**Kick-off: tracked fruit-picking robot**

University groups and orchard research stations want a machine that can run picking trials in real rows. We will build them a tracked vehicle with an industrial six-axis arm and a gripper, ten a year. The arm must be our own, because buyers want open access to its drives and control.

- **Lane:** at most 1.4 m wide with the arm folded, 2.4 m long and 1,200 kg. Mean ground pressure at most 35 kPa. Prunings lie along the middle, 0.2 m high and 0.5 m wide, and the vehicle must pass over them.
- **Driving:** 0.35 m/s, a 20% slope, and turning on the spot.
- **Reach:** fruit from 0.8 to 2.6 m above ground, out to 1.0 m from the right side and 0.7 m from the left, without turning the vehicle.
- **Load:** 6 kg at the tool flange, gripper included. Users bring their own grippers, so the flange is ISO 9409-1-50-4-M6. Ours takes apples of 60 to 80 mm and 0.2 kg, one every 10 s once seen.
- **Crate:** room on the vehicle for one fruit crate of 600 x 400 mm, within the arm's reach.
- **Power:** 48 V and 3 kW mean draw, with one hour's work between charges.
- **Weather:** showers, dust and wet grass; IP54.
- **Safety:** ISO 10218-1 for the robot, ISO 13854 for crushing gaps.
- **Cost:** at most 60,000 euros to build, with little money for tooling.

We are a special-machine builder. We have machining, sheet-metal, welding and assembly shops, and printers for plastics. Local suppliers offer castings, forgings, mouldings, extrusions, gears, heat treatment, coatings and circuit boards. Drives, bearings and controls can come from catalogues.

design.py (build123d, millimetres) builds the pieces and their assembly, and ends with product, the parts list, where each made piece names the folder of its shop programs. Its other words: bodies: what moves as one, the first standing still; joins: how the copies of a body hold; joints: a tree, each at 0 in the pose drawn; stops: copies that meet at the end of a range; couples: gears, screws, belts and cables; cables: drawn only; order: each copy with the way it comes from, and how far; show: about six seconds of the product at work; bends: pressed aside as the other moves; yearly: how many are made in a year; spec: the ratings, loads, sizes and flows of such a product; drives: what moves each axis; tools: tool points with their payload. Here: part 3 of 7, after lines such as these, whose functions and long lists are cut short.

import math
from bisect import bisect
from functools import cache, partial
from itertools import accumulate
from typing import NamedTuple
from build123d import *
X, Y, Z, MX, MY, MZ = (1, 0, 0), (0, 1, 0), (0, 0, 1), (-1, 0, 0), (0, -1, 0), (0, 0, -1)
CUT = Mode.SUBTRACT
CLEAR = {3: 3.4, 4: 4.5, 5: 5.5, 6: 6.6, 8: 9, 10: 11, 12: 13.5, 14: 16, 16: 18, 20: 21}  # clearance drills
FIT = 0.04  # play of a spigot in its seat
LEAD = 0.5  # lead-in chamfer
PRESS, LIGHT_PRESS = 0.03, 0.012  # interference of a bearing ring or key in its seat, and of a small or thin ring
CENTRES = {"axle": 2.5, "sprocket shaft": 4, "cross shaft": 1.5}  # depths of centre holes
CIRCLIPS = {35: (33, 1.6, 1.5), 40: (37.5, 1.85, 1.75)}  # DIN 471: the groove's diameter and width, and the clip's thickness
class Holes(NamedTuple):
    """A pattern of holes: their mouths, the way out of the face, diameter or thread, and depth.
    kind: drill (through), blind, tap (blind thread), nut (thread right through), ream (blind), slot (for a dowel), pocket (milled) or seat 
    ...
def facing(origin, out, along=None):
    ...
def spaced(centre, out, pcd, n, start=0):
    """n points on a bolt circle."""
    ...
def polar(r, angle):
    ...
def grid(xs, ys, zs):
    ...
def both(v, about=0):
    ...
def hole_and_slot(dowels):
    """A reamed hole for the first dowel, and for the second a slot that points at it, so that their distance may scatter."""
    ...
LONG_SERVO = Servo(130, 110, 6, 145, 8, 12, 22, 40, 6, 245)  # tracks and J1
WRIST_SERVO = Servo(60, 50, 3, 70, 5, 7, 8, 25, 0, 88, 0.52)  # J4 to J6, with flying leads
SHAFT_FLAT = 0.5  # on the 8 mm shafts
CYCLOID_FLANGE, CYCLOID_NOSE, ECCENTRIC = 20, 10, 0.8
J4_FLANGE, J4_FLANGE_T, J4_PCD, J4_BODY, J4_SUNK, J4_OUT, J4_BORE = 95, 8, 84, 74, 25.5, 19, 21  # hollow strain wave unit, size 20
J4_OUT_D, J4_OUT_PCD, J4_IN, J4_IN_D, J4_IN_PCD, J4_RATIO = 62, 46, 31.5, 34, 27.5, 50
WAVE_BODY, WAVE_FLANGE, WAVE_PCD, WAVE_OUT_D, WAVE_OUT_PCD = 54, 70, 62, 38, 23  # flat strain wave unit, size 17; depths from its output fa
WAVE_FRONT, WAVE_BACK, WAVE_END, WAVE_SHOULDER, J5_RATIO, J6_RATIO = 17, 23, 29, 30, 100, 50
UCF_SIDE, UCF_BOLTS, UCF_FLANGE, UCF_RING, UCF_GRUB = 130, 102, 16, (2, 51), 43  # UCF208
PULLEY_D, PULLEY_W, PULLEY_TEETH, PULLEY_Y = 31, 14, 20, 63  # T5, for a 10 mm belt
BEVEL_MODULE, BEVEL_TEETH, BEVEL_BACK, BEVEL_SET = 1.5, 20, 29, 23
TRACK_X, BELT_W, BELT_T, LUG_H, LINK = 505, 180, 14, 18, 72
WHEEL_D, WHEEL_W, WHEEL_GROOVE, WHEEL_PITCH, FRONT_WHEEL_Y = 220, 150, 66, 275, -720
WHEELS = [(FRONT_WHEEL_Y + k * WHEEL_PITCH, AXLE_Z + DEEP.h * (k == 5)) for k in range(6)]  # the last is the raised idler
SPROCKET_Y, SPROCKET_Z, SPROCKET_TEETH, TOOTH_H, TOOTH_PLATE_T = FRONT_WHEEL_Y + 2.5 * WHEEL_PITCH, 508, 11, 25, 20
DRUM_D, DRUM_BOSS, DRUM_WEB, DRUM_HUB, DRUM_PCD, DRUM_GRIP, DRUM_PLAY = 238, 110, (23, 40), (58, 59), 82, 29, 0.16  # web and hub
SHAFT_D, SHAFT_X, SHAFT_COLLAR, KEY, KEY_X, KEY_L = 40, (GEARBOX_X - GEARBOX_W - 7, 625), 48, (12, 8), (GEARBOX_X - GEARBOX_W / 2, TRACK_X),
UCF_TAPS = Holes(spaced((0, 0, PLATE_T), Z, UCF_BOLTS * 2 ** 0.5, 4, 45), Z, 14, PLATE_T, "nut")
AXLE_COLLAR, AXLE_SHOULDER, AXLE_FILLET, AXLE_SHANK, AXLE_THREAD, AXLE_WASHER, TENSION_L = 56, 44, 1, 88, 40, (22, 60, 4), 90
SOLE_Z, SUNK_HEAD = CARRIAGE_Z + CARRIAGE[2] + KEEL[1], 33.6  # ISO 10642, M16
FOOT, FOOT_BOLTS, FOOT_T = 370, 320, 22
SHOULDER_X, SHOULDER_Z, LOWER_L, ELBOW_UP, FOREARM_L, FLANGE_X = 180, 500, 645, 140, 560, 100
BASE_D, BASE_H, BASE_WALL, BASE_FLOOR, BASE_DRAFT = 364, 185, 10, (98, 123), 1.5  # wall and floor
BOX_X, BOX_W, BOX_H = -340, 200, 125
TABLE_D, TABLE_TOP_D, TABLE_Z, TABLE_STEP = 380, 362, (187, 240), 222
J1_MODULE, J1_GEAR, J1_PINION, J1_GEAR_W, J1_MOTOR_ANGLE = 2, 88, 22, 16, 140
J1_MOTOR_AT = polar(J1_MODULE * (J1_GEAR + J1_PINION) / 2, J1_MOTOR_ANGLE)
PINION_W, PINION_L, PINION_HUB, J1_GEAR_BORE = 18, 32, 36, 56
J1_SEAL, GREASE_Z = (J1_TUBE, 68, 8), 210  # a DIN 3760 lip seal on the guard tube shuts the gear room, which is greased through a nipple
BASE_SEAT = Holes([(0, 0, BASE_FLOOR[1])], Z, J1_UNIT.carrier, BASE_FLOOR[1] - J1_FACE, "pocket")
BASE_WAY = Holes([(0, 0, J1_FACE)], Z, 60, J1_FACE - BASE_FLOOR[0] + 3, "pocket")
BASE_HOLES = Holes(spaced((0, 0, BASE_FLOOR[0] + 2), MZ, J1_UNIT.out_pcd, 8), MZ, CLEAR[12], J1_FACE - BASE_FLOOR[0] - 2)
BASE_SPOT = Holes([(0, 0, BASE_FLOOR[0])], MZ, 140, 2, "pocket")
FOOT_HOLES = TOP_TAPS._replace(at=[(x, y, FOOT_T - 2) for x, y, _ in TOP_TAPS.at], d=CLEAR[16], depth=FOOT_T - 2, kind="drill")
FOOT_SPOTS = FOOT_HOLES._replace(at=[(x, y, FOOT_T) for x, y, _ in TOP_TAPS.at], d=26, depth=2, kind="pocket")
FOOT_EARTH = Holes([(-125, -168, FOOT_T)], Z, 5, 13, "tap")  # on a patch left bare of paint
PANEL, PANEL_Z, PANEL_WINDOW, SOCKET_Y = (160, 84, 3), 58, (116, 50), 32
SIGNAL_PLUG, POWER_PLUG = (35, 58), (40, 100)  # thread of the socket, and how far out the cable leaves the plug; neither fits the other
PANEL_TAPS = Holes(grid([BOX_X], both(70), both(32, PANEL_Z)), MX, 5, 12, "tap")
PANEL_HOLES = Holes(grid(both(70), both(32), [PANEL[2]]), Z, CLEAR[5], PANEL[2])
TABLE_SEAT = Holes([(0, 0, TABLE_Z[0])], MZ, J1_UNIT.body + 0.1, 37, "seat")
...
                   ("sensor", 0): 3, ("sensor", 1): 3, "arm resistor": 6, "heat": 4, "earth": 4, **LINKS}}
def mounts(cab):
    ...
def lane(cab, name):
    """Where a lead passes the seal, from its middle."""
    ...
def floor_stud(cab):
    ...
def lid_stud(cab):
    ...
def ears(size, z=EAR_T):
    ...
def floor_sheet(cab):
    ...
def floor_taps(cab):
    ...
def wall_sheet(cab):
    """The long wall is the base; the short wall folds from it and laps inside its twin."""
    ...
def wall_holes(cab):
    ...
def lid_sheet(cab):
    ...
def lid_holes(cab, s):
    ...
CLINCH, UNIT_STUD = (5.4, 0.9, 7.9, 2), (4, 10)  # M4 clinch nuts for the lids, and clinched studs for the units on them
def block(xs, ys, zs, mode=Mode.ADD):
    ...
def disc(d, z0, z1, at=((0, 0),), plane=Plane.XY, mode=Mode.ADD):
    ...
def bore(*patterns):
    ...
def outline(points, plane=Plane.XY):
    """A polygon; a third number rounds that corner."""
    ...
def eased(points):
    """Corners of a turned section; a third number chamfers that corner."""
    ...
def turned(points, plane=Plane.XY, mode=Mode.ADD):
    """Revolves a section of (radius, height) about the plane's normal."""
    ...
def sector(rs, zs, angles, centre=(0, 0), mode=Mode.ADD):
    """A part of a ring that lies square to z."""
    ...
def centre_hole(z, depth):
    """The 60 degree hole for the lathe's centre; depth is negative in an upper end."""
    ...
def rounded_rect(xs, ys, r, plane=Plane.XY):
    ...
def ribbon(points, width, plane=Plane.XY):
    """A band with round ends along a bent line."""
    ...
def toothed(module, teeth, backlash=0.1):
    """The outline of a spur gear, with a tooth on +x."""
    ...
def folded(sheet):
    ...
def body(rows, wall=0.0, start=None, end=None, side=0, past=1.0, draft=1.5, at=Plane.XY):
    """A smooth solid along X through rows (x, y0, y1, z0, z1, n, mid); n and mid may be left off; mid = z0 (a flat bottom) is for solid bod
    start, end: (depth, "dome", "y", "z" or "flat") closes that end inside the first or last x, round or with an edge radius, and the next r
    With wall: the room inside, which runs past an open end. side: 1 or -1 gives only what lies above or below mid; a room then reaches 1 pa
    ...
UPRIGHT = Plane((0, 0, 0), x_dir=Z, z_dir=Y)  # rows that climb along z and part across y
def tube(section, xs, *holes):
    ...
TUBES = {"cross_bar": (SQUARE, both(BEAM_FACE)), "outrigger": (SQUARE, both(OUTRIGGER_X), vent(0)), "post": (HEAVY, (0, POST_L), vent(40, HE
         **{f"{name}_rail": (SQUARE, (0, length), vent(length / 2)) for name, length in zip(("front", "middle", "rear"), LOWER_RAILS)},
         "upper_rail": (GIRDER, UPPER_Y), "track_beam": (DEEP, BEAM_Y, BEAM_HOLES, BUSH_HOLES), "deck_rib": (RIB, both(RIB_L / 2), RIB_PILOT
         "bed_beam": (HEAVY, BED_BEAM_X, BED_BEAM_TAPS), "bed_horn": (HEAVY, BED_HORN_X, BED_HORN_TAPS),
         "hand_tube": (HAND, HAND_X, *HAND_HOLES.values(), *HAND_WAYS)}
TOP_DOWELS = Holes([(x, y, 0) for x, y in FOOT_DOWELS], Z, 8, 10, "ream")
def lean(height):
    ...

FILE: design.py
def base_outside(stock=0):
    """Foot, drum and connector box, with the tub on top that holds the J1 reducer."""
    r, top = BASE_D / 2, BASE_H + stock
    with BuildPart() as part:
        extrude(rounded_rect(both(FOOT / 2 + lean(stock)), both(FOOT / 2 + lean(stock)), 24, Plane.XY.offset(-stock)), FOOT_T + stock, taper=BASE_DRAFT)
        extrude(rounded_rect((BOX_X - 5 - lean(stock), -100), both(BOX_W / 2 + lean(stock)), 14, Plane.XY.offset(-stock)), BOX_H + stock, taper=BASE_DRAFT)
        fillet(part.faces().sort_by(Axis.Z)[-1].edges(), 8)
        turned([(0, -stock), (r + lean(stock), -stock), (r - lean(top), top), (0, top)])
        tub = [(0, BASE_FLOOR[1]), (r - BASE_WALL - lean(2 * BASE_H - BASE_FLOOR[1]), BASE_FLOOR[1], 8), (r - BASE_WALL - lean(BASE_H - stock - 1), top + 1), (0, top + 1)]
        revolve(outline(tub, Plane.XZ), Axis.Z, mode=CUT)
    return part.part


def base_room(past=1):
    """The hollow under the base, and the window through which the harness comes."""
    r = BASE_D / 2 - BASE_WALL
    with BuildPart() as part:
        extrude(rounded_rect((BOX_X + BASE_WALL - 2 - lean(past), -60), both(BOX_W / 2 - BASE_WALL + lean(past)), 8, Plane.XY.offset(-past)), BASE_FLOOR[0] - 3 + past, taper=BASE_DRAFT)
        block((BOX_X + BASE_WALL + 2, -r - BASE_WALL - 4), both(BOX_W / 2 - BASE_WALL - 4), (BASE_FLOOR[0] - 10, BOX_H - BASE_WALL))
        revolve(outline([(0, -past), (r - 14 + lean(past), -past), (r - 14, FOOT_T - 6), (r - lean(FOOT_T), FOOT_T + 10), (r - lean(BASE_FLOOR[0]), BASE_FLOOR[0], 8), (0, BASE_FLOOR[0])], Plane.XZ), Axis.Z)
        extrude(rounded_rect(both(PANEL_WINDOW[0] / 2), both(PANEL_WINDOW[1] / 2, PANEL_Z), 10, Plane.YZ.offset(BOX_X - 10)), BASE_WALL + 14)
    return part.part


FOOT_DOWEL_HOLES = hole_and_slot(TOP_DOWELS._replace(out=MZ, depth=10.5))


def make_arm_base():
    with BuildPart() as part:
        add(base_outside())
        add(base_room(), mode=CUT)
        block((BOX_X - 20, BOX_X), both(BOX_W), (-1, BASE_H), CUT)
        bore(BASE_SEAT, BASE_WAY, BASE_SPOT, BASE_HOLES, FOOT_SPOTS, FOOT_HOLES, FOOT_EARTH, PANEL_TAPS, *FOOT_DOWEL_HOLES, *MARKS["base"])
        bore(BASE_DISH_SEATS, BASE_DISH_TAPS)
    return part.part


def make_connector_panel():
    with BuildPart() as part:
        extrude(rounded_rect(both(PANEL[0] / 2), both(PANEL[1] / 2), 6), PANEL[2])
        for (d, _), x in zip((SIGNAL_PLUG, POWER_PLUG), both(SOCKET_Y)):
            disc(d + 0.4, 0, PANEL[2], [(x, 0)], mode=CUT)
        bore(PANEL_HOLES)
    return part.part


def make_turntable():
    with BuildPart() as part:
        disc(TABLE_D, TABLE_Z[0], TABLE_STEP)
        disc(TABLE_TOP_D, TABLE_STEP, TABLE_Z[1])
        chamfer([face.outer_wire().edge() for face in part.faces().filter_by(Axis.Z)], LEAD)
        bore(TABLE_SEAT, TABLE_CASE_TAPS, TABLE_HOLES, TABLE_DOWELS, TABLE_SEAL_SEAT, TABLE_WAY, TABLE_MOTOR_SEAT, TABLE_PINION_WELL, TABLE_MOTOR_TAPS)
        bore(TABLE_STEM_SEATS, TABLE_STEM_TAPS, TABLE_NIPPLE, TABLE_DRAIN, *MARKS["turntable"])
    return part.part


def make_harness_stem():
    """It turns with the turret, so that the leads in it are not twisted."""
    (width, t), foot, end = STEM_BAR, STEM_FOOT[0] - PRINT_PLAY, STEM_BOLT + 10
    with BuildPart() as part:
        disc(STEM_D, *STEM_Z)
        extrude(rounded_rect(both(end), both(width / 2), 20, Plane.XY.offset(STEM_Z[1] - t)), t)
        disc(foot, STEM_Z[1] - STEM_HOLES.depth, STEM_Z[1], STEM_HOLES.at)
        chamfer([edge for level in part.edges().filter_by(GeomType.CIRCLE).group_by(Axis.Z)[:2] for edge in level], LEAD)
        extrude(rounded_rect(both(STEM_WAY[0] / 2), both(STEM_WAY[1] / 2), 6), STEM_Z[1], mode=CUT)
        fillet(part.faces().sort_by(Axis.Z)[-1].inner_wires()[0].edges(), 3)
        bore(STEM_HOLES, STEM_PILOTS)
    return part.part


def make_harness_reel():
    """A cup, open below. The band comes down its middle, and goes round a post and out through its wall."""
    low, top, (boss, high), seat = DISH_FLOOR + 2, BAND_TOP + SHELL, REEL_BOSS, (STEM_D + PRINT_PLAY) / 2
    post, post_at = 2 * REEL_BEND - BAND_D, [(REEL_BEND, REEL_BEND)]
    with BuildPart() as part:
        turned([(0, BAND_TOP), (REEL_R - SHELL, BAND_TOP), (REEL_R - SHELL, low), (REEL_R, low, 1), (REEL_R, top), (boss / 2, top), (boss / 2, high), (seat, high, 1), (seat, STEM_Z[0]), (0, STEM_Z[0])])
        sector((REEL_R - 2 * SHELL, REEL_R + 1), (low, BAND_TOP), REEL_GATE, mode=CUT)
        extrude(rounded_rect((-STEM_WAY[0] / 2, REEL_BEND + 9), both(STEM_WAY[1] / 2), 6), high, mode=CUT)
        disc(post, low, top, post_at)
        disc(post - 2 * SHELL, low, top, post_at, mode=CUT)
        bore(REEL_HOLES)
    return part.part


def make_harness_dish():
    """The band slides on its floor, and leaves along its tail."""
    wall, floor = (DISH_R, DISH_R + SHELL), (DISH_FLOOR - SHELL, DISH_FLOOR)
    fin, sweep = DISH_BEND - BAND_D / 2, (-90, DISH_GATE - 180)
    end = DISH_TAIL[0] - 2 * TIE[0], DISH_TAIL[0]
    with BuildPart() as part:
        disc(2 * wall[1], *DISH_Z)
        disc(DISH_EAR[0], DISH_Z[0], DISH_Z[0] + DISH_EAR[1], DISH_HOLES.at)
        for zs in ((DISH_Z[0], floor[0]), (floor[1], DISH_Z[1])):
            disc(2 * wall[0], *zs, mode=CUT)
        disc(2 * (REEL_R - 2), *floor, mode=CUT)
        sector((wall[0] - 1, wall[1] + 1), (floor[1], DISH_Z[1]), (DISH_GATE, 180), mode=CUT)
        for outer, zs in ((fin + BAND_D, floor), (fin, (floor[1], BAND_TOP))):
            sector((fin - SHELL, outer), zs, sweep, DISH_TAIL)
            block(end, (DISH_BEND - outer, DISH_BEND - fin + SHELL), zs)
        bore(DISH_HOLES)
    return part.part


J1_GEAR_BLANK = [(J1_GEAR_BORE / 2, 0, LEAD), (J1_MODULE * (J1_GEAR / 2 + 1), 0), (J1_MODULE * (J1_GEAR / 2 + 1), J1_GEAR_W), (J1_GEAR_BORE / 2, J1_GEAR_W, LEAD)]


def make_centre_gear():
    with BuildPart() as part:
        extrude(toothed(J1_MODULE, J1_GEAR), J1_GEAR_W)
        turned(J1_GEAR_BLANK[:1] + [(120, 0), (120, J1_GEAR_W)] + J1_GEAR_BLANK[3:], mode=Mode.INTERSECT)
        bore(J1_GEAR_HOLES)
    return part.part


def pinion_blank(module, teeth, width, hub, length, shaft, tip=None):
    tip = tip or module * (teeth / 2 + 1)
    return [(shaft / 2, 0, LEAD), (tip, 0), (tip, width), (hub / 2, width), (hub / 2, length, LEAD), (shaft / 2, length, LEAD)]


J1_PINION_SIZES = (J1_MODULE, J1_PINION, PINION_W, PINION_HUB, PINION_L, LONG_SERVO.shaft)
J4_PINION_SIZES = (J4_MODULE, J4_PINION, J4_PINION_W, *J4_PINION_HUB, WRIST_SERVO.shaft)
PINION_KEYWAY = LONG_SERVO.shaft / 2 + 2.8


def make_j1_pinion():
    with BuildPart() as part:
        extrude(toothed(J1_MODULE, J1_PINION), PINION_L)
        turned(pinion_blank(*J1_PINION_SIZES, tip=40), mode=Mode.INTERSECT)
        block((0, PINION_KEYWAY), both(LONG_SERVO.key / 2), (0, PINION_L), CUT)
        bore(PINION_TAP)
    return part.part


@cache
def turret_outside():
    r, deep = HOSE_PLATE[0] / 2, TURRET_WAY.depth
    with BuildPart() as part:
        add(body(TURRET, end=(TURRET_NOSE, "z"), at=UPRIGHT))
        turned([(0, 0), (r, 0), (r + lean(deep), deep), (0, deep)], facing(HOSE_FACE.at[0], Y))
    return part.part


@cache
def turret_room():
    """The turret's hollow, less the boss round J2 and the foot flange, and the bay in which the J1 motor stands."""
    with BuildPart() as part:
        add(body(TURRET, TURRET_WALL, end=(TURRET_NOSE, "z"), at=UPRIGHT))
        disc(TURRET_BOSS, -150, 150, plane=facing((SHOULDER_X, 0, SHOULDER_Z), Y), mode=CUT)
        block(both(250), both(250), (200, TURRET_FOOT), CUT)
        disc(TURRET_MOUTH, TABLE_Z[1] - 30, TURRET_FOOT + 6)
        disc(MOTOR_BAY, TABLE_Z[1] - 30, SHOULDER_Z, [J1_MOTOR_AT])
    return part.part


def make_turret():
    with BuildPart() as part:
        add(turret_outside())
        add(turret_room(), mode=CUT)
        block(both(250), both(250), (200, TABLE_Z[1]), CUT)
        bore(TURRET_RECESS, TURRET_SEAT, TURRET_CASE_TAPS, TURRET_MOTOR_BAY, TURRET_MOTOR_SEAT, TURRET_MOTOR_TAPS, TURRET_TAPS, *TURRET_DOWEL_HOLES, *MARKS["turret"])
        bore(HOSE_FACE, TURRET_WAY, HOSE_TAPS)
    return part.part


def make_gland_plate():
    with BuildPart() as part:
        disc(HOSE_PLATE[0], 0, HOSE_PLATE[1])
        disc(HOSE_GLAND_HOLE, 0, HOSE_PLATE[1], mode=CUT)
        bore(HOSE_PLATE_HOLES)
    return part.part


@cache
def lower_arm_outside():
    return body(LOWER, start=(LOWER[0][2], "z"), end=(LOWER[-1][2], "z"))


@cache
def lower_arm_room():
    with BuildPart() as part:
        add(body(LOWER_ROOM, start=(12, "flat"), end=(12, "flat")))
        extrude(ribbon(LOWER_WINDOW, LOWER_WINDOW_W, Plane.XY.offset(LOWER_PARTING + 20)), LOWER_Z[1] - LOWER_PARTING - 10)
    return part.part


def make_lower_arm():
    with BuildPart() as part:
        add(lower_arm_outside())
        add(lower_arm_room(), mode=CUT)
        block((-200, 900), both(200), LOWER_FACES, Mode.INTERSECT)
        bore(*LOWER_SEATS, *LOWER_POCKETS, *LOWER_HOLES, *LOWER_FIXTURE, LOWER_COVER_TAPS, LOWER_CLAMP_TAPS, *LOWER_CAP_TAPS, *MARKS["lower arm"])
    return part.part


def hub_cap(pocket):
    """It stands on its post on the pocket's floor."""
    r, top, post = pocket.d / 2 - CAP_GAP, pocket.depth, CAP_POST / 2
    section = [(CLEAR[5] / 2, 0), (post, 0), (post, top - CAP_T, 4), (r - CAP_T, top - CAP_T), (r - CAP_T, top - CAP_RIM), (r, top - CAP_RIM), (r, top, 1.5), (5, top), (5, CAP_GRIP), (CLEAR[5] / 2, CAP_GRIP)]
    with BuildPart() as part:
        revolve(outline(section, Plane.XZ), Axis.Z)
    return part.part


def make_shoulder_cap():
    return hub_cap(LOWER_POCKETS[0])


def make_elbow_cap():
    return hub_cap(LOWER_POCKETS[1])


def make_arm_cover():
    edge = [(x, y + ARM_COVER_W / 2) for x, y in ARM_COVER[::-1]]
    corners = [(x, y - ARM_COVER_W / 2) for x, y in ARM_COVER] + edge
    with BuildPart() as part:
        extrude(outline([(x, y, 200 if x == ARM_COVER[1][0] else 8) for x, y in corners], Plane.XY.offset(LOWER_FACES[1])), ARM_COVER_T)
        bore(ARM_COVER_HOLES)
    return part.part


def make_harness_clamp():
    with BuildPart() as part:
        disc(CLAMP_D, 0, CLAMP_H)
        fillet(part.faces().sort_by(Axis.Z)[-1].edges(), 22)
        disc(HARNESS_D - 0.4, -CLAMP_D, CLAMP_D, [(0, CLAMP_LIFT)], Plane.YZ, CUT)  # an open saddle, which pinches the hose against the arm
        block(both(CLAMP_D), both(HARNESS_D / 2 - 0.2), (0, CLAMP_LIFT), CUT)
        disc(10, CLAMP_HOLES.depth, CLAMP_H, CLAMP_HOLES.at, mode=CUT)
        bore(CLAMP_HOLES)
    return part.part


@cache
def elbow_outside():
    """The drum round J3 and the head that carries J4, before its two faces are milled."""
    r = ELBOW_D / 2
    drum = [(0, ELBOW_Y[0]), (r - lean(ELBOW_PARTING - ELBOW_Y[0]), ELBOW_Y[0], 6), (r, ELBOW_PARTING), (r - lean(ELBOW_Y[1] - ELBOW_PARTING), ELBOW_Y[1], 16), (0, ELBOW_Y[1])]
    faces = [(x + s * (HEAD_STOCK - lean(abs(y - ELBOW_PARTING))), y) for x, s, ys in ((HEAD_X[0], -1, (110, ELBOW_PARTING, -70)), (HEAD_X[1], 1, (-70, ELBOW_PARTING, 110))) for y in ys]
    with BuildPart() as part:
        add(body(HEAD, at=Plane.XZ))
        add(body(HEAD_BOSS, at=Plane.XZ))
        extrude(outline(faces), 250, dir=Z, mode=Mode.INTERSECT)
        revolve(outline(drum), Axis.Y)
    return part.part


def make_elbow():
    with BuildPart() as part:
        add(elbow_outside())
        block((HEAD_X[1], 150), both(150), (0, 250), CUT)
        block((HEAD[0][0], HEAD_X[0]), both(150), (HEAD_STEP, 250), CUT)
        bore(ELBOW_RECESS, ELBOW_SEAT, ELBOW_CASE_TAPS, ELBOW_MOTOR_BAY, ELBOW_MOTOR_SEAT, ELBOW_MOTOR_TAPS, J4_SEAT, J4_TAPS, *GEAR_ROOMS, HEAD_TAPS, HEAD_NIPPLE, *MARKS["elbow"])
        bore(ELBOW_RIM, *ELBOW_FIXTURE, HEAD_DOWELS, LEAD_CLIP_TAP)
        r = ELBOW_FIXTURE[0].d / 2
        for p in ELBOW_FIXTURE[1].at:  # the point of the larger drill
            turned([(0, 0), (r, 0), (0, r * math.tan(math.radians(31)))], facing(p, MY), mode=CUT)
    return part.part


def make_gear_cover():
    with BuildPart() as part:
        extrude(rounded_rect(GEAR_COVER_Y, [z - ELBOW_UP for z in GEAR_COVER_Z], 14), GEAR_COVER_T)
        bore(LINER_HOLE, GEAR_COVER_SEAT, GEAR_COVER_TAPS, GEAR_COVER_HOLES, HOOD_HOLES, *GEAR_COVER_DOWELS)
    return part.part


def hood_notches(r, to, mode=Mode.ADD):
    """The driver's way to each screw, r round it and open to the outside."""
    back = HOOD[0][0]
    for y, z in HOOD_BOLTS:
        ys, zs = (y - (40 if y < 0 else r), y + r), (z - r, z + 40) if z > ELBOW_UP else (z - 40, z + r)
        extrude(rounded_rect(ys, zs, r - 0.5, Plane.YZ.offset(back)), to - back, mode=mode)


def make_elbow_hood():
    back, tail, front = HOOD[0][0], HOOD[1][0], HOOD[-1][0]
    with BuildPart() as room:
        add(body(HOOD, HOOD_WALL, at=Plane.XZ))
        block((back - 5, back + HOOD_BACK), both(150), (0, 250), CUT)
        hood_notches(4.5 + HOOD_WALL, front + 5, CUT)
    with BuildPart() as part:
        add(body(HOOD, at=Plane.XZ))
        add(room.part, mode=CUT)
        hood_notches(4.5, front - HOOD_LUG, CUT)
        block((back - 5, tail), (HOOD_OPEN_Y, 150), (0, 250), CUT)
        disc(HOSE_GLAND_HOLE, back, back + HOOD_BACK, [(0, ELBOW_UP)], Plane.YZ, CUT)
        disc(CLEAR[4], front - HOOD_LUG, front, HOOD_BOLTS, Plane.YZ, CUT)
    return part.part


J4_TEETH, J4_TIP = (J4_GEAR_HUB[1] - J4_GEAR_W, J4_GEAR_HUB[1]), J4_MODULE * (J4_GEAR / 2 + 1)
J4_GEAR_BLANK = [(J4_BORE / 2, J4_TEETH[1], LEAD), (J4_BORE / 2, 2), (J4_IN_D / 2, 2), (J4_IN_D / 2, 0, 0.3), (J4_GEAR_HUB[0] / 2, 0, LEAD), (J4_GEAR_HUB[0] / 2, J4_TEETH[0]), *[(J4_TIP, z) for z in J4_TEETH]]


def make_j4_gear():
    with BuildPart() as part:
        extrude(toothed(J4_MODULE, J4_GEAR), J4_TEETH[1])
        turned(J4_GEAR_BLANK[:-2] + [(60, z) for z in J4_TEETH], mode=Mode.INTERSECT)
        bore(J4_GEAR_HOLES)
    return part.part


def j4_pinion_blank(tip=None):
    hole, lip = J4_PINION_LIP
    return [(hole / 2, 0), *pinion_blank(*J4_PINION_SIZES, tip)[1:], (WRIST_SERVO.shaft / 2, lip), (hole / 2, lip)]


def make_j4_pinion():
    with BuildPart() as part:
        extrude(toothed(J4_MODULE, J4_PINION), J4_PINION_HUB[1])
        turned(j4_pinion_blank(tip=40), mode=Mode.INTERSECT)
        bore(*J4_PINION_TAPS)
    return part.part


NECK_L, NECK_END = NECK_X[1] - NECK_X[0], NECK_SLEEVE[1] - NECK_X[0]
NECK = [(J4_BORE / 2 + 5, 0), (J4_OUT_D / 2, 0), (J4_OUT_D / 2, -2, LEAD), (NECK_D / 2, -2, LEAD), (NECK_D / 2, NECK_L - NECK_FLANGE[1]), (NECK_FLANGE[0] / 2, NECK_L - NECK_FLANGE[1], 1), (NECK_FLANGE[0] / 2, NECK_L),
        (NECK_SPIGOT[0] / 2 - FIT / 2, NECK_L), (NECK_SPIGOT[0] / 2 - FIT / 2, NECK_L + NECK_SPIGOT[1]), (NECK_SLEEVE[0] / 2, NECK_L + NECK_SPIGOT[1] + 1), (NECK_SLEEVE[0] / 2, NECK_END, LEAD),
        (BUSH_SEAT / 2, NECK_END, LEAD), (BUSH_SEAT / 2, NECK_END - LEAD_BUSH[1]), (NECK_BORE / 2, NECK_END - LEAD_BUSH[1]), (NECK_BORE / 2, NECK_FLOOR), (J4_BORE / 2 + 5, NECK_FLOOR, LEAD)]


def make_neck():
    with BuildPart() as part:
        turned(NECK)
        bore(NECK_HOLES, NECK_FLANGE_HOLES, *MARKS["neck"])
    return part.part


def make_lead_bush():
    with BuildPart() as part:
        disc(LEAD_BUSH[0], 0, LEAD_BUSH[1])
        bore(LEAD_BUSH_HOLES)
    return part.part

@cache
def forearm_outside():
    return body(FOREARM, end=(FOREARM[-1][2], "z"), at=Plane.XZ)


@cache
def forearm_room():
    """The hollow for the wrist motors, the way along the axis, and the gap of the fork."""
    with BuildPart() as part:
        add(body(FOREARM_ROOM, end=(8, "flat"), at=Plane.XZ))
        disc(FOREARM_WAY, FOREARM[0][0] - 30, FORK_X + 5, plane=Plane.YZ)
        extrude(rounded_rect((FORK_X, FOREARM[-1][0] + 25), both(FORK_GAP), 6), 60, both=True)
        low, run, rise = FORK_FLARE
        for s in (-1, 1):
            extrude(outline([(FORK_X + run, s * (low - rise)), (FORK_X + run, s * (low + rise)), (FORK_X - run, s * (low + rise))], Plane.XZ), FORK_GAP, both=True)
    return part.part


def motor_window(x, side):
    return rounded_rect((x + MOTOR_WINDOW[0], x + MOTOR_WINDOW[1]), both(MOTOR_WINDOW[2]), 6, Plane.XZ.offset(-side * FOREARM_SIDE))


def make_forearm():
    with BuildPart() as part:
        add(forearm_outside())
        add(forearm_room(), mode=CUT)
        block((NECK_X[1], 700), both(FOREARM_SIDE), both(100), Mode.INTERSECT)
        for x, side in ((J5_MOTOR_X, -1), (J6_MOTOR_X, 1)):
            extrude(motor_window(x, side), 20, dir=(0, -side, 0), mode=CUT)
        bore(FOREARM_SEAT, FOREARM_TAPS, J5_SEAT, J5_TAPS, TRUNNION_SEAT, TRUNNION_WAY, *PLATE_TAPS.values(), *COVER_TAPS.values(), *MARKS["forearm"])
    return part.part


def make_motor_plate():
    with BuildPart() as part:
        extrude(rounded_rect(MOTOR_PLATE[:2], both(MOTOR_PLATE[2]), 5), MOTOR_PLATE[3])
        with BuildSketch():  # the slots set the belt's tension
            with Locations(*[p[:2] for p in PLATE_SLOTS.at]):
                SlotCenterToCenter(2, PLATE_SLOTS.d)
        extrude(amount=MOTOR_PLATE[3], mode=CUT)
        bore(PLATE_SEAT, PLATE_MOTOR_TAPS)
    return part.part


def make_side_cover():
    ends = dict(start=(16, "z"), end=(SIDE_COVER[-1][2], "z"), draft=0)
    with BuildPart() as bosses:
        disc(13, 0, 40, SIDE_COVER_BOLTS)
        add(body(SIDE_COVER, SIDE_COVER_WALL / 2, side=1, **ends), mode=Mode.INTERSECT)
    with BuildPart() as part:
        add(body(SIDE_COVER, side=1, **ends))
        add(body(SIDE_COVER, SIDE_COVER_WALL, side=1, **ends), mode=CUT)
        add(bosses.part)
        disc(EYE_D, 0, EYE_T, [EYE_AT])
        disc(EYE_HOLE, 0, EYE_T, [EYE_AT], mode=CUT)
        disc(8, SIDE_COVER_HOLES.depth, 40, SIDE_COVER_BOLTS, mode=CUT)
        bore(SIDE_COVER_HOLES)
    return part.part


WRIST_SIDE = [(WRIST_NOSE, -WRIST_HALF), (WRIST_NOSE, WRIST_HALF), (-WRIST_HALF, WRIST_HALF, WRIST_HALF - 1), (-WRIST_HALF, -WRIST_HALF, WRIST_HALF - 1)]


def make_wrist():
    with BuildPart() as part:
        extrude(outline(WRIST_SIDE, Plane.XZ), WRIST_HALF, both=True)
        bore(WRIST_J5_SEAT, WRIST_CROSS_BORE, WRIST_J5_HOLES, WRIST_TRUNNION_TAPS, WRIST_J6_SEAT, WRIST_J6_WAY, WRIST_J6_TAPS, WRIST_STAY_TAPS, *MARKS["wrist"])
    return part.part


LIP_Z, CROSS_R, JOURNAL_R = FOREARM_SIDE - WRIST_HALF + 1, (CROSS_BEARING[1] - LIGHT_PRESS) / 2, (TRUNNION_BEARING[0] - FIT) / 2  # the J5 reducer alone locates the wrist: the journal slides in its bearing, clear of the lip
TRUNNION = [(CROSS_R, -TRUNNION_SPIGOT, 0.3), (WRIST_WAY / 2 - FIT / 2, -TRUNNION_SPIGOT, LEAD), (WRIST_WAY / 2 - FIT / 2, 0), (JOURNAL_R, 0, LEAD), (JOURNAL_R, LIP_Z), (TRUNNION_LIP / 2, LIP_Z),
            (TRUNNION_LIP / 2, TRUNNION_L, LEAD), (CROSS_R, TRUNNION_L, 0.3), (CROSS_R, TRUNNION_L - CROSS_BEARING[2]), (TRUNNION_WAY_D / 2, TRUNNION_L - CROSS_BEARING[2]),
            (TRUNNION_WAY_D / 2, CROSS_BEARING[2] - TRUNNION_SPIGOT), (CROSS_R, CROSS_BEARING[2] - TRUNNION_SPIGOT)]


def make_trunnion():
    with BuildPart() as part:
        turned(TRUNNION)
        bore(TRUNNION_HOLES)
    return part.part


CROSS_SHAFT = [(0, CROSS_SHAFT_Y[0]), (4, CROSS_SHAFT_Y[0], LEAD), (4, WRIST_HALF + TRUNNION_L), (CROSS_COLLAR / 2, WRIST_HALF + TRUNNION_L), (CROSS_COLLAR / 2, PULLEY_Y), (4, PULLEY_Y), (4, CROSS_SHAFT_Y[1], LEAD), (0, CROSS_SHAFT_Y[1])]
CROSS_FLATS = [both(3, BEVEL_SET), both(3, PULLEY_Y + PULLEY_W / 2)]


def make_cross_shaft():
    with BuildPart() as part:
        turned(CROSS_SHAFT)
        centre_hole(CROSS_SHAFT_Y[0], CENTRES["cross shaft"])
        for zs in CROSS_FLATS:
            block((4 - SHAFT_FLAT, 5), both(5), zs, CUT)
    return part.part


MITRE_SPACER_L = J6_FACE - WAVE_SHOULDER - BEVEL_BACK  # it sets the gear's mounting distance from the shoulder of the J6 reducer's shaft
MITRE_SPACER = [(4.05, 0), (CROSS_COLLAR / 2, 0), (CROSS_COLLAR / 2, MITRE_SPACER_L), (4.05, MITRE_SPACER_L)]


def make_mitre_spacer():
    with BuildPart() as part:
        turned(MITRE_SPACER)
    return part.part


FLANGE = [(6, 0), (WAVE_OUT_D / 2, 0), (WAVE_OUT_D / 2, -2, LEAD), (FLANGE_D / 2, -2, 1), (FLANGE_D / 2, FLANGE_L, LEAD), (FLANGE_RECESS / 2, FLANGE_L, LEAD), (FLANGE_RECESS / 2, FLANGE_FLOOR), (6, FLANGE_FLOOR)]


def make_tool_flange():
    with BuildPart() as part:
        turned(FLANGE)
        bore(FLANGE_HOLES, FLANGE_TAPS, FLANGE_DOWEL, *MARKS["flange"])
    return part.part


# ---------------------------------------------------------------- gripper
SPINDLE_R, SHOULDER_TOP = (SLIP_RING[0] - FIT) / 2, ADAPTER_T + ADAPTER_SHOULDER[1]
ADAPTER = [(0, -4), (FLANGE_RECESS / 2 - FIT / 2, -4, LEAD), (FLANGE_RECESS / 2 - FIT / 2, 0), (ADAPTER_D / 2, 0, LEAD), (ADAPTER_D / 2, ADAPTER_T, LEAD), (ADAPTER_SHOULDER[0] / 2, ADAPTER_T),
           (ADAPTER_SHOULDER[0] / 2, SHOULDER_TOP), (SPINDLE_R, SHOULDER_TOP), (SPINDLE_R, ADAPTER_L, LEAD), (0, ADAPTER_L)]


def make_adapter():
    with BuildPart() as part:
        turned(ADAPTER)
        bore(ADAPTER_SINKS, ADAPTER_HOLES, ADAPTER_DOWEL, SPINDLE_TAPS, SPINDLE_DOWEL)
    return part.part


def make_hand_cap():
    with BuildPart() as part:
        extrude(rounded_rect(both(HAND.w / 2), both(HAND.h / 2), HAND.r), HAND_CAP_T)
        extrude(rounded_rect(both(PLUG / 2), both(PLUG / 2), HAND.r, Plane.XY.offset(HAND_CAP_T)), PLUG_L)
        bore(HAND_CAP_SEAT, HAND_CAP_HOLES, HAND_CAP_DOWEL, HAND_CAP_WAY, *HAND_CAP_TAPS)
    return part.part


def make_lead_stay():
    half = [(STAY_BOLT - 6, WRIST_HALF, 5), (WRIST_HALF, WRIST_HALF, 5), (WRIST_HALF, STAY_W / 2, 12), (STAY_REACH + 10, STAY_W / 2, 4)]
    with BuildPart() as part:
        extrude(outline([(x, -y, r) for x, y, r in half] + half[::-1]), STAY_T)
        disc(ADAPTER_D + 4, 0, STAY_T, mode=CUT)
        bore(STAY_HOLES, STAY_TAP)
    return part.part


def make_hand_tube():
    return tube(*TUBES["hand_tube"])


def make_palm():
    with BuildPart() as part:
        block((HAND_X[1], HAND_X[1] + PALM_T), both(HAND.w / 2), both(HAND.h / 2))
        extrude(rounded_rect(both(PLUG / 2), both(PLUG / 2), HAND.r, Plane.YZ.offset(HAND_X[1] - PLUG_L)), PLUG_L)
        extrude(outline([(HAND_X[1], -HAND.w / 2), (LUG_END, -HAND.w / 2, 12), (LUG_END, HAND.w / 2, 12), (HAND_X[1], HAND.w / 2)], Plane.XY.offset(LUG_Z[0])), LUG_Z[1] - LUG_Z[0])
        bore(PALM_BORES, PALM_SERVO_HOLES, PALM_BOARD_TAPS, *PALM_TAPS)
    return part.part


HUB = [(0, -HUB_RIM[1]), (HUB_RIM[0] / 2, -HUB_RIM[1], LEAD), (HUB_RIM[0] / 2, 0), (HORN_D / 2 - 0.03, 0), (HORN_D / 2 - 0.03, HUB_L, 0.3), (3 - FIT / 2, HUB_L), (3 - FIT / 2, HUB_L + 4, LEAD), (0, HUB_L + 4)]


def make_finger_hub():
    with BuildPart() as part:
        turned(HUB)
        bore(HUB_TAPS)
    return part.part


FINGER_GEAR_BLANK = [(3, 0), (FINGER_MODULE * (FINGER_TEETH / 2 + 1), 0), (FINGER_MODULE * (FINGER_TEETH / 2 + 1), FINGER_GEAR_W), (3, FINGER_GEAR_W)]


def make_finger_gear():
    with BuildPart() as part:
        extrude(toothed(FINGER_MODULE, FINGER_TEETH), FINGER_GEAR_W)
        disc(6, 0, FINGER_GEAR_W, mode=CUT)
        bore(FINGER_GEAR_HOLES)
    return part.part


def make_finger():
    with BuildPart() as part:
        extrude(outline([(-12, -11, 9), (*FINGER[0], 10), (*FINGER[1], 12), (*FINGER[2], 8), (*FINGER[3], 1), (*FINGER[4], 3), (*FINGER[5], 30), (*FINGER[6], 30), (-12, 9, 9)]), FINGER_T)
        bore(FINGER_HOLES)
    return part.part


def make_finger_pad():
    with BuildPart() as part:
        extrude(rounded_rect(both(PAD[0] / 2), both(PAD[1] / 2), 3), PAD[2])
    return part.part


CAMERA_HOLES = Holes(grid([CAMERA_BRACKET.x[0]], both(CAMERA_BOLTS), [CAMERA_Z - HAND.h / 2]), MX, CLEAR[4], CAMERA_BRACKET.t)


def make_camera_bracket():
    with BuildPart() as part:
        folded(CAMERA_BRACKET)
        disc(CLEAR[4], 0, CAMERA_BRACKET.t, HAND_BOLTS[2:], mode=CUT)
        bore(CAMERA_HOLES)
    return part.part


def board(size, bolts):
    with BuildPart() as part:
        block(both(size[0] / 2), both(size[1] / 2), (0, PCB_T))
        disc(3.2, 0, PCB_T, grid(both(bolts[0]), both(bolts[1]), [0]), mode=CUT)
    return part.part


def make_hand_board():
    return board(HAND_BOARD, [HAND_BOARD_BOLTS] * 2)


def make_stop_board():
    return board(STOP_BOARD, STOP_BOARD_BOLTS)


# ---------------------------------------------------------------- cabinets
def cabinet_floor(cab):
    with BuildPart() as part:
        folded(floor_sheet(cab))
        disc(CLEAR[8], 0, FLOOR_T, mounts(cab), mode=CUT)
        disc(CABLE_WAY, 0, FLOOR_T, [cab.way], mode=CUT)
        disc(STUD_D, 0, FLOOR_T, [floor_stud(cab)], mode=CUT)
        bore(*floor_taps(cab))
    return part.part


def short_wall(cab):
    """The outside of the short wall: x from its middle toward the lap, y up."""
    return Plane((cab.w / 2, 0, cab.d / 2), x_dir=Z, z_dir=MX)


def square(pitch, places):
    return [p for x, y in places for p in grid(both(pitch / 2, x), both(pitch / 2, y), [0])]


def cabinet_wall(cab, rounds=(), long_rounds=()):
    """rounds, long_rounds: (diameter, places) in the short and the long wall"""
    with BuildPart() as part:
        folded(wall_sheet(cab))
        bore(wall_holes(cab))
        disc(CLINCH[0], 0, SKIN, clinch_places(cab), mode=CUT)
        for plane, groups in ((short_wall(cab), rounds), (Plane.XY, long_rounds)):
            for d, places in groups:
                disc(d, 0, SKIN, places, plane, CUT)
    return part.part


def clinch_places(cab):
    return [(x, cab.h - z) for x, _, z in lid_holes(cab, 1).at]


def vent_holes(places, fans=False):
    return [(VENT_WAY, places), (CLEAR[4], square(VENT_BOLTS, places) + square(FAN_BOLTS, places) * fans)]


def bolt_places(middle, pitches):
    return grid(both(pitches[0] / 2, middle[0]), both(pitches[1] / 2, middle[1]), [0])


def make_control_floor():
    return cabinet_floor(CONTROL)


def make_power_floor():
    return cabinet_floor(POWER)


def make_control_front():
    return cabinet_wall(CONTROL, vent_holes(INLETS[CONTROL], True))


def make_control_back():
    return cabinet_wall(CONTROL, [(BUTTON_D, [ISOLATOR_AT])], [*vent_holes(OUTLETS[CONTROL]), (BUTTON_D, [STOP_AT, RESET_AT, RELEASE_AT, SELECTOR_AT]), (16.3, [PENDANT_GLAND]), (STUD_D, [WALL_STUD])])


def make_power_front():
    return cabinet_wall(POWER, vent_holes(INLETS[POWER], True))


def make_power_back():
    bolts = bolt_places(MASTER_AT, MASTER_BOLTS) + bolt_places(CHARGE_AT, CHARGE_BOLTS) + bolt_places(BREAKER_AT, BREAKER_BOLTS)
    units = [(MASTER_BOSS + 1, [MASTER_AT]), (BREAKER_BOSS + 1, [BREAKER_AT]), (CLEAR[4], bolts), (32.3, [LEAD_GLAND]), (STUD_D, [WALL_STUD])]
    with BuildPart() as part:
        add(cabinet_wall(POWER, [(BUTTON_D, [FRONT_STOP_AT])], vent_holes(OUTLETS[POWER]) + units))
        extrude(rounded_rect(*[both(side / 2 + 0.5, c) for side, c in zip(CHARGE_BODY, CHARGE_AT)], 2), SKIN, mode=CUT)
    return part.part


UNIT_STUDS = [(at[0], at[1] + y) for size, at in ((PC, PC_AT), (RADIO, RADIO_AT)) for _, y, _ in ears(size).at]


def cabinet_lid(cab, studs=()):
    """No opening faces the sky: clinched studs fill its holes, and the gasket lies under its corners."""
    with BuildPart() as part:
        folded(lid_sheet(cab))
        bore(lid_holes(cab, 1), lid_holes(cab, -1))
        for d, places in ((UNIT_STUD[0], studs), (STUD_D, [lid_stud(cab)])):
            if places:
                disc(d, 0, SKIN, [(-x, y) for x, y in places], mode=CUT)
    return part.part


def make_control_lid():
    return cabinet_lid(CONTROL)


def make_power_lid():
    return cabinet_lid(POWER, UNIT_STUDS)


# ---------------------------------------------------------------- bought: fasteners and bearings
CAP_HEAD = {3: (5.5, 2.5), 4: (7, 3), 5: (8.5, 4), 6: (10, 5), 8: (13, 6), 10: (16, 8), 12: (18, 10), 14: (21, 12), 16: (24, 14)}  # ISO 4762: head, key
WASHERS = {10: (10.5, 20, 2), 12: (13, 24, 2.5)}  # ISO 7089
HEXAGON = {4: (7, 3.2), 5: (8, 4.7), 8: (13, 6.8), 12: (18, 10.8), 20: (30, 18)}  # across flats, nut height


def hexagon(flats, z0, z1, mode=Mode.ADD):
    extrude(outline([polar(flats / 3 ** 0.5, 60 * k) for k in range(6)], Plane.XY.offset(z0)), z1 - z0, mode=mode)


@cache
def make_cap_screw(m, length):
    head, key = CAP_HEAD[m]
    with BuildPart() as part:
        turned([(0, -length), (m / 2, -length, 0.1 * m), (m / 2, 0), (head / 2, 0), (head / 2, m, 0.09 * m), (0, m)])
        hexagon(key, 0.45 * m, m, CUT)
    return part.part


@cache
def make_button_screw(m, length):
    with BuildPart() as part:
        turned([(0, -length), (m / 2, -length, 0.1 * m), (m / 2, 0), (0.95 * m, 0), (0.95 * m, 0.1 * m), (0.78 * m, 0.35 * m), (0.42 * m, 0.55 * m), (0, 0.55 * m)])
        hexagon(0.6 * m, 0.2 * m, m, CUT)
    return part.part


def make_sunk_screw(m, length):
    with BuildPart() as part:
        turned([(0, -length), (m / 2, -length, 0.1 * m), (m / 2, (m - SUNK_HEAD) / 2), (SUNK_HEAD / 2, 0), (0, 0)])
        hexagon(10, -5, 0, CUT)
    return part.part


@cache
def make_tapping_screw(length):
    with BuildPart() as part:
        turned([(0, -length), (2.1, -length, 1.5), (2.1, 0), (4, 0), (4, 3.1, 1.2), (0, 3.1)])
        for size in ((2.2, 0.5), (0.5, 2.2)):
            block(both(size[0]), both(size[1]), (1.2, 3.1), CUT)
    return part.part


@cache
def make_set_screw(m, length):
    with BuildPart() as part:
        turned([(0, -length), (m / 2, -length, 0.11 * m), (m / 2, 0), (0, 0)])
        hexagon(m / 2, -m / 2, 0, CUT)
    return part.part


@cache
def make_tension_screw():
    with BuildPart() as part:
        disc(12, -TENSION_L, 0)
        hexagon(HEXAGON[12][0], 0, 7.5)
    return part.part


@cache
def make_nut(m, collar=0, thin=None):
    flats, high = HEXAGON[m][0], thin or HEXAGON[m][1]
    with BuildPart() as part:
        hexagon(flats, 0, high)
        if collar:
            turned([(0, high), (0.47 * flats, high), (0.47 * flats, high + collar, collar / 3), (0, high + collar)])
        disc(m, 0, high + collar, mode=CUT)
    return part.part


def make_clinch_nut():
    shank, sunk, outside, high = CLINCH
    with BuildPart() as part:
        turned([(2, -sunk), (shank / 2, -sunk), (shank / 2, 0), (outside / 2, 0), (outside / 2, high), (2, high)])
    return part.part


GREASE_NIPPLE_D = 6  # thread, major diameter
GREASE_NIPPLE_DEEP = 5.5  # length of the thread
GREASE_NIPPLE_AF = 7  # hexagon, across flats
GREASE_NIPPLE_BODY = 3  # height of the hexagon
GREASE_NIPPLE_ANGLE = 0  # the head's lean from the thread's axis
GREASE_NIPPLE_Z = 3  # height at which the head's axis leaves the thread's
GREASE_NIPPLE_OUT = 0  # along the head's axis to its foot
GREASE_NIPPLE_HEAD = 6.5  # diameter of the head's bead, which the coupler grips


def make_grease_nipple_nipple():
    lean = math.radians(GREASE_NIPPLE_ANGLE)
    along = (math.sin(lean), 0, math.cos(lean))
    with BuildPart() as nipple:
        Cylinder(GREASE_NIPPLE_D / 2, GREASE_NIPPLE_DEEP, align=(Align.CENTER, Align.CENTER, Align.MAX))
        chamfer(nipple.edges().group_by(Axis.Z)[0], 0.6)
        with BuildSketch():
            RegularPolygon(GREASE_NIPPLE_AF / 2, 6, major_radius=False, rotation=30)  # a flat faces +x
        extrude(amount=GREASE_NIPPLE_BODY)
        with BuildSketch(Plane(origin=(0, 0, GREASE_NIPPLE_Z), x_dir=(along[2], 0, -along[0]), z_dir=(0, -1, 0))):  # half the head
            f = GREASE_NIPPLE_OUT
            Polygon((0, 0), (3, 0), (3, f), (2.45, f + 1.4), (2.45, f + 2.8), (GREASE_NIPPLE_HEAD / 2, f + 3.8), (GREASE_NIPPLE_HEAD / 2, f + 4.9), (1.6, f + 7.5), (0, f + 7.5), align=None)
        revolve(axis=Axis((0, 0, GREASE_NIPPLE_Z), along))
        with Locations(Plane(origin=(0, 0, GREASE_NIPPLE_Z), x_dir=(along[2], 0, -along[0]), z_dir=along).offset(GREASE_NIPPLE_OUT + 7.5)):
            Cylinder(1, 1, mode=Mode.SUBTRACT)
            with Locations((0, 0, -0.9)):
                Sphere(0.9)  # the ball that closes it
        with Locations((0, 0, -GREASE_NIPPLE_DEEP)):
            Cylinder(1.25, GREASE_NIPPLE_DEEP + GREASE_NIPPLE_Z, align=(Align.CENTER, Align.CENTER, Align.MIN), mode=Mode.SUBTRACT)
    return nipple.part


def make_shaft_seal():
    """Its lip looks down, into the grease."""
    r, outer, w = J1_SEAL[0] / 2, J1_SEAL[1] / 2 + 0.1, J1_SEAL[2]
    with BuildPart() as part:
        turned([(outer, 0, 0.6), (outer, w, 0.3), (r + 1, w), (r + 1, 4), (r, 2.5), (r, 1.5), (r + 1, 0.5), (r + 3, 0.5), (r + 3, w - 2), (outer - 2, w - 2), (outer - 2, 0)])
    return part.part


@cache
def make_ring(inside, outside, high):
    with BuildPart() as part:
        disc(outside, 0, high)
        disc(inside, 0, high, mode=CUT)
    return part.part


@cache
def make_pin(d, z0, z1):
    with BuildPart() as part:
        turned([(0, z0), (d / 2, z0, 0.08 * d), (d / 2, z1, 0.08 * d), (0, z1)])
    return part.part


def race(size):
    return size[0] + 0.32 * (size[1] - size[0])

@cache
def make_inner_ring(size, corner=0.3):
    with BuildPart() as part:
        turned([(size[0] / 2, 0, corner), (race(size) / 2, 0), (race(size) / 2, size[2]), (size[0] / 2, size[2], corner)])
    return part.part


@cache
def make_outer_ring(size):
    """With its balls and seals."""
    r, seal, w = race(size) / 2 + 0.05, size[1] / 2 - 0.13 * (size[1] - size[0]), size[2]
    with BuildPart() as part:
        turned([(r, 0.3), (seal, 0.3), (seal, 0), (size[1] / 2, 0, 0.3), (size[1] / 2, w, 0.3), (seal, w), (seal, w - 0.3), (r, w - 0.3)])
    return part.part


@cache
def make_circlip(d):
    root, _, t = CIRCLIPS[d]
    with BuildPart() as part:
        disc(root + 7, 0, t, [(0.6, 0)])
        block((-root / 2 - 5.5, 0), both(5), (0, t))
        disc(root, 0, t, mode=CUT)
        block((-root, 0), both(1), (0, t), CUT)
    return part.part


@cache
def make_end_cap(d, high, rim=0, wall=2):
    with BuildPart() as part:
        turned([(0, 0), (d / 2 + rim, 0, 0.8), *[(d / 2 + rim, -2), (d / 2, -2)] * bool(rim), (d / 2, -high, 0.5), (d / 2 - wall, -high), (d / 2 - wall, -2), (0, -2)])
    return part.part


@cache
def make_grommet(hole, panel):
    r, lip = hole / 2, min(1 + hole / 20, hole / 13)
    with BuildPart() as part:
        turned([(r - 2, 1.5, 0.6), (r + lip, 1.5, 0.6), (r + lip, 0), (r, 0), (r, -panel), (r + lip, -panel), (r + lip, -panel - 1.5, 0.6), (r - 2, -panel - 1.5, 0.6)])
    return part.part


def make_cable_seal(cab):
    """A grommet with a membrane, pierced for each lead."""
    with BuildPart() as part:
        add(make_grommet(CABLE_WAY, FLOOR_T))
        disc(CABLE_WAY - 2, -FLOOR_T, 0)
        for name, d in ENTRY[cab].items():
            disc(d, -FLOOR_T, 0, [lane(cab, name)], mode=CUT)
    return part.part


GLAND_THREAD, GLAND_NUT, GLAND_L, GLAND_WAYS = 9, 5, {16: 24, 20: 24, 32: 24, 40: 36}, [polar(6.5, 72 * k) for k in range(5)]


def make_gland(m, *ways):
    """ways: (diameter, places) of the leads that its insert grips."""
    length = GLAND_L[m]
    with BuildPart() as part:
        turned([(0, -GLAND_THREAD), (m / 2, -GLAND_THREAD, LEAD), (m / 2, 10), (m / 2 + 2, 10), (m / 2 + 2, length, 4), (0, length)])
        for z0, z1 in ((0, 5), (10, length - 7)):
            hexagon(m + 5, z0, z1)
        for d, places in ways:
            disc(d, -GLAND_THREAD, length, places, mode=CUT)
    return part.part


def make_gasket(cab):
    """Foam strip in the lid's corner, drawn unsqueezed: the walls press a third into it."""
    (w, t), x, y = GASKET, cab.w / 2 + SLIP, cab.d / 2 + SLIP
    with BuildPart() as part:
        block(both(x), both(y), (-t, 0))
        chamfer(part.faces().sort_by(Axis.Z)[-1].edges(), SKIN)
        block(both(x - w), both(y - w), (-t, 0), CUT)
    return part.part


def make_liner():
    r, barb, length = LINER_D / 2, GEAR_COVER_T + 0.2, HEAD_X[1] + J4_OUT - HEAD_X[0] + GEAR_COVER_T + 6
    with BuildPart() as part:
        turned([(r - 1.5, 2, 0.5), (r + 3, 2), (r + 3, 0), (r - 0.05, 0), (r - 0.05, -barb), (r + 0.4, -barb), (r - 0.5, -barb - 4), (r - 0.5, -length), (r - 1.5, -length)])
    return part.part


@cache
def make_key(length):
    with BuildPart() as part:
        with BuildSketch(Plane.YZ):
            SlotOverall(length, KEY[0], rotation=90)
        extrude(amount=KEY[1])
    return part.part


UCF_GRUB_TAPS = [Holes([(*polar(26, a), UCF_GRUB)], (*polar(1, a), 0), 8, 6.5, "nut") for a in (-100, 20)]
UCF_HOLES = Holes([(x, y, UCF_FLANGE) for x, y, _ in UCF_TAPS.at], Z, 16, UCF_FLANGE)


@cache
def make_flange_unit():
    with BuildPart() as part:
        extrude(rounded_rect(both(UCF_SIDE / 2), both(UCF_SIDE / 2), 14), UCF_FLANGE)
        turned([(0, 0), (50, 0), (48, 36, 4), (0, 36)])
        turned([(0, 0), (36, 0), (36, 10.5), (26, 10.5), (26, 16), (30, 16), (30, 26), (26, 26), (26, 31.5), (36, 31.5), (36, 36), (0, 36)], mode=CUT)
        bore(UCF_HOLES)
    return part.part


@cache
def make_flange_unit_ring():
    with BuildPart() as part:
        turned([(SHAFT_D / 2, UCF_RING[0]), (25.9, UCF_RING[0]), (25.9, 16.1), (29.9, 16.1), (29.9, 25.9), (25.9, 25.9), (25.9, UCF_RING[1], 1), (SHAFT_D / 2, UCF_RING[1])])
        bore(*UCF_GRUB_TAPS)
    return part.part


# ---------------------------------------------------------------- bought: rubber track
BELT_WHEELS = [((SPROCKET_Y, SPROCKET_Z), DRUM_D / 2), *[(WHEELS[k], WHEEL_D / 2) for k in (0, 4, 5)]]


def belt_runs():
    """Round the belt's inside: each wheel with the directions in which the belt meets and leaves it."""
    leave = [math.degrees(math.atan2(b[1] - a[1], b[0] - a[0]) - math.acos((r - s) / math.dist(a, b))) for (a, r), (b, s) in zip(BELT_WHEELS, BELT_WHEELS[1:] + BELT_WHEELS[:1])]
    return [(c, r, leave[k - 1], leave[k - 1] + (leave[k] - leave[k - 1]) % 360) for k, (c, r) in enumerate(BELT_WHEELS)]


def belt_loop(grow):
    runs = belt_runs()
    with BuildSketch(Plane.YZ) as sketch:
        with BuildLine():
            for k, (c, r, a, b) in enumerate(runs):
                CenterArc(c, r + grow, a, b - a)
                e, s, f, _ = runs[(k + 1) % len(runs)]
                Line(Vector(c) + Vector(polar(r + grow, b)), Vector(e) + Vector(polar(s + grow, f)))
        make_face()
    return sketch.sketch


def belt_links():
    """A frame on the belt's inside at every half link, from a window at the top of the sprocket: x across, y along, z outward."""
    runs, legs = belt_runs(), []
    for k, (c, r, a, b) in enumerate(runs):
        e, s, f, _ = runs[(k + 1) % len(runs)]
        p, q = Vector(c) + Vector(polar(r, b)), Vector(e) + Vector(polar(s, f))
        legs.append((math.radians(b - a) * (r + BELT_T / 2), lambda t, c=c, r=r, a=a, b=b: (Vector(c) + Vector(polar(r, a + t * (b - a))), a + t * (b - a))))
        legs.append(((q - p).length, lambda t, p=p, q=q, b=b: (p + (q - p) * t, b)))
    ends = [0, *accumulate(length for length, _ in legs)]
    count, start, frames = 2 * round(ends[-1] / LINK), legs[0][0] * ((90 - runs[0][2]) % 360) / (runs[0][3] - runs[0][2]), []
    for k in range(count):
        s = (start + k * ends[-1] / count) % ends[-1]
        i = bisect(ends, s) - 1
        p, a = legs[i][1]((s - ends[i]) / legs[i][0])
        frames.append(Plane((0, p.X, p.Y), x_dir=X, z_dir=(0, *polar(1, a))))
    return frames


@cache
def make_track():
    frames = belt_links()
    with BuildPart() as link:  # over each core bar: two tread lugs and two guide horns
        for s in (-1, 1):
            extrude(outline([(-17, 6), (17, 6), (10, BELT_T + LUG_H - 1), (4, BELT_T + LUG_H), (-4, BELT_T + LUG_H), (-10, BELT_T + LUG_H - 1)], Plane.YZ.offset(s * 17)), BELT_W / 2 - 19, dir=(s, 0, 0))
            extrude(outline([(-16, 4), (-8, -20), (8, -20), (16, 4)], Plane.YZ.offset(s * 18)), 12, dir=(s, 0, 0))
    with BuildPart() as part:
        extrude(belt_loop(BELT_T), BELT_W / 2, both=True)
        extrude(belt_loop(0), BELT_W / 2, both=True, mode=CUT)
        with Locations(*frames[::2]):  # windows for the sprocket's teeth
            Box(28, 44, 50, mode=CUT)
        with Locations(*frames[1::2]):
            add(link.part)
    return part.part


# ---------------------------------------------------------------- bought: servo motors, the shaft along +z from the flange, plugs toward -x
def octagon(flats, z0, z1):
    extrude(outline([polar(flats / 2 / math.cos(math.pi / 8), 22.5 + 45 * k) for k in range(8)], Plane.XY.offset(z0)), z1 - z0)


def servo_holes(s):
    return Holes(spaced((0, 0, -s.flange), MZ, s.pcd, 4, 45), MZ, CLEAR[s.m], s.flange)


def servo_plug(s, z):
    """The mouth of a socket, or of a flying lead's outlet, on the motor's side."""
    return -s.outlet * s.frame, 0, -z * s.length


def socket(s, z, width):
    x, _, at = servo_plug(s, z)
    block((x, -0.38 * s.frame), both(width), both(0.06 * s.length, at))
    block((x, x + 2), both(width - 2), both(0.06 * s.length - 2, at), CUT)


@cache
def make_stator(s):
    f, long, r = s.frame, s.length, s.shaft / 2 + 0.1
    with BuildPart() as part:
        extrude(outline(eased([(x * f / 2, y * f / 2, f / 20) for x, y in ((-1, -1), (1, -1), (1, 1), (-1, 1))])), s.flange, dir=MZ)
        disc(s.spigot - FIT, 0, s.pilot)
        octagon(0.97 * f, -0.6 * long, -s.flange)
        socket(s, 0.45, 0.16 * f)
        turned([(0, s.pilot), (r, s.pilot), (r, -0.1 * long), (0.42 * f, -0.1 * long), (0.42 * f, -0.17 * long), (0.25 * f + 0.5, -0.17 * long), (0.25 * f + 0.5, -0.47 * long),
                (0.42 * f, -0.47 * long), (0.42 * f, -0.53 * long), (r, -0.53 * long), (r, -0.6 * long), (0, -0.6 * long)], mode=CUT)  # bearings, end windings and the bore of the laminations
        bore(servo_holes(s))
    return part.part


@cache
def make_brake(s):
    f, long = s.frame, s.length
    with BuildPart() as part:
        octagon(0.95 * f, -0.82 * long, -0.6 * long)
        socket(s, 0.71, 0.12 * f)
        disc(s.shaft + 0.2, -long, 0, mode=CUT)
        disc(0.7 * f + 1, -0.67 * long - 0.2, -0.64 * long + 0.2, mode=CUT)  # springs pinch the disc here; the coil behind frees it
    return part.part


@cache
def make_encoder(s):
    f, long = s.frame, s.length
    with BuildPart() as part:
        turned([(0, -long), (0.41 * f, -long, 0.04 * f), (0.41 * f, -0.82 * long), (0.36 * f, -0.82 * long), (0.36 * f, -0.96 * long), (0, -0.96 * long)])
        block((0.12 * f, 0.37 * f), both(0.08 * f), (-0.97 * long, -0.91 * long))  # the reader
        socket(s, 0.9, 0.1 * f)
    return part.part


@cache
def make_rotor(s):
    f, long, r = s.frame, s.length, s.shaft / 2
    with BuildPart() as part:
        turned([(0, s.reach), (r, s.reach, LEAD), (r, -0.1 * long - 0.2), (r + 2, -0.1 * long - 0.2), (r + 2, -0.17 * long), (0.25 * f, -0.17 * long), (0.25 * f, -0.47 * long), (r + 2, -0.47 * long), (r + 2, -0.53 * long + 0.2), (r, -0.53 * long + 0.2),
                (r, -0.64 * long), (0.35 * f, -0.64 * long), (0.35 * f, -0.67 * long), (r, -0.67 * long), (r, -0.88 * long), (0.28 * f, -0.88 * long), (0.28 * f, -0.9 * long), (0, -0.9 * long)])  # magnets, brake disc, code disc
        if s.key:
            block((r - 3, r + 2.5), both(s.key / 2), (9, s.reach - 2))
        else:
            block((r - SHAFT_FLAT, r + 1), both(r), (8, s.reach), CUT)
    return part.part


def keyed_bore(s, z0, z1):
    disc(s.shaft, z0, z1, mode=CUT)
    block((0, s.shaft / 2 + 2.8), both(s.key / 2), (z0, z1), CUT)


# ---------------------------------------------------------------- bought: reducers
def case_holes(u):
    return Holes(spaced((0, 0, u.seat - CYCLOID_FLANGE), MZ, u.pcd, u.n), MZ, CLEAR[u.m], CYCLOID_FLANGE)


def carrier_taps(u):
    return Holes(spaced((0, 0, 0), MZ, u.out_pcd, 8), MZ, u.out_m, 1.5 * u.out_m, "nut")


def disc_zone(u):
    return round(0.38 * u.length), round(0.38 * u.length) + 2 * round(0.16 * u.length)


def pin_circle(u):
    return u.body / 2 - 9


def roller_places(u):
    return spaced((0, 0, 0), Z, (u.carrier + u.sleeve) / 2 + 6, 8)
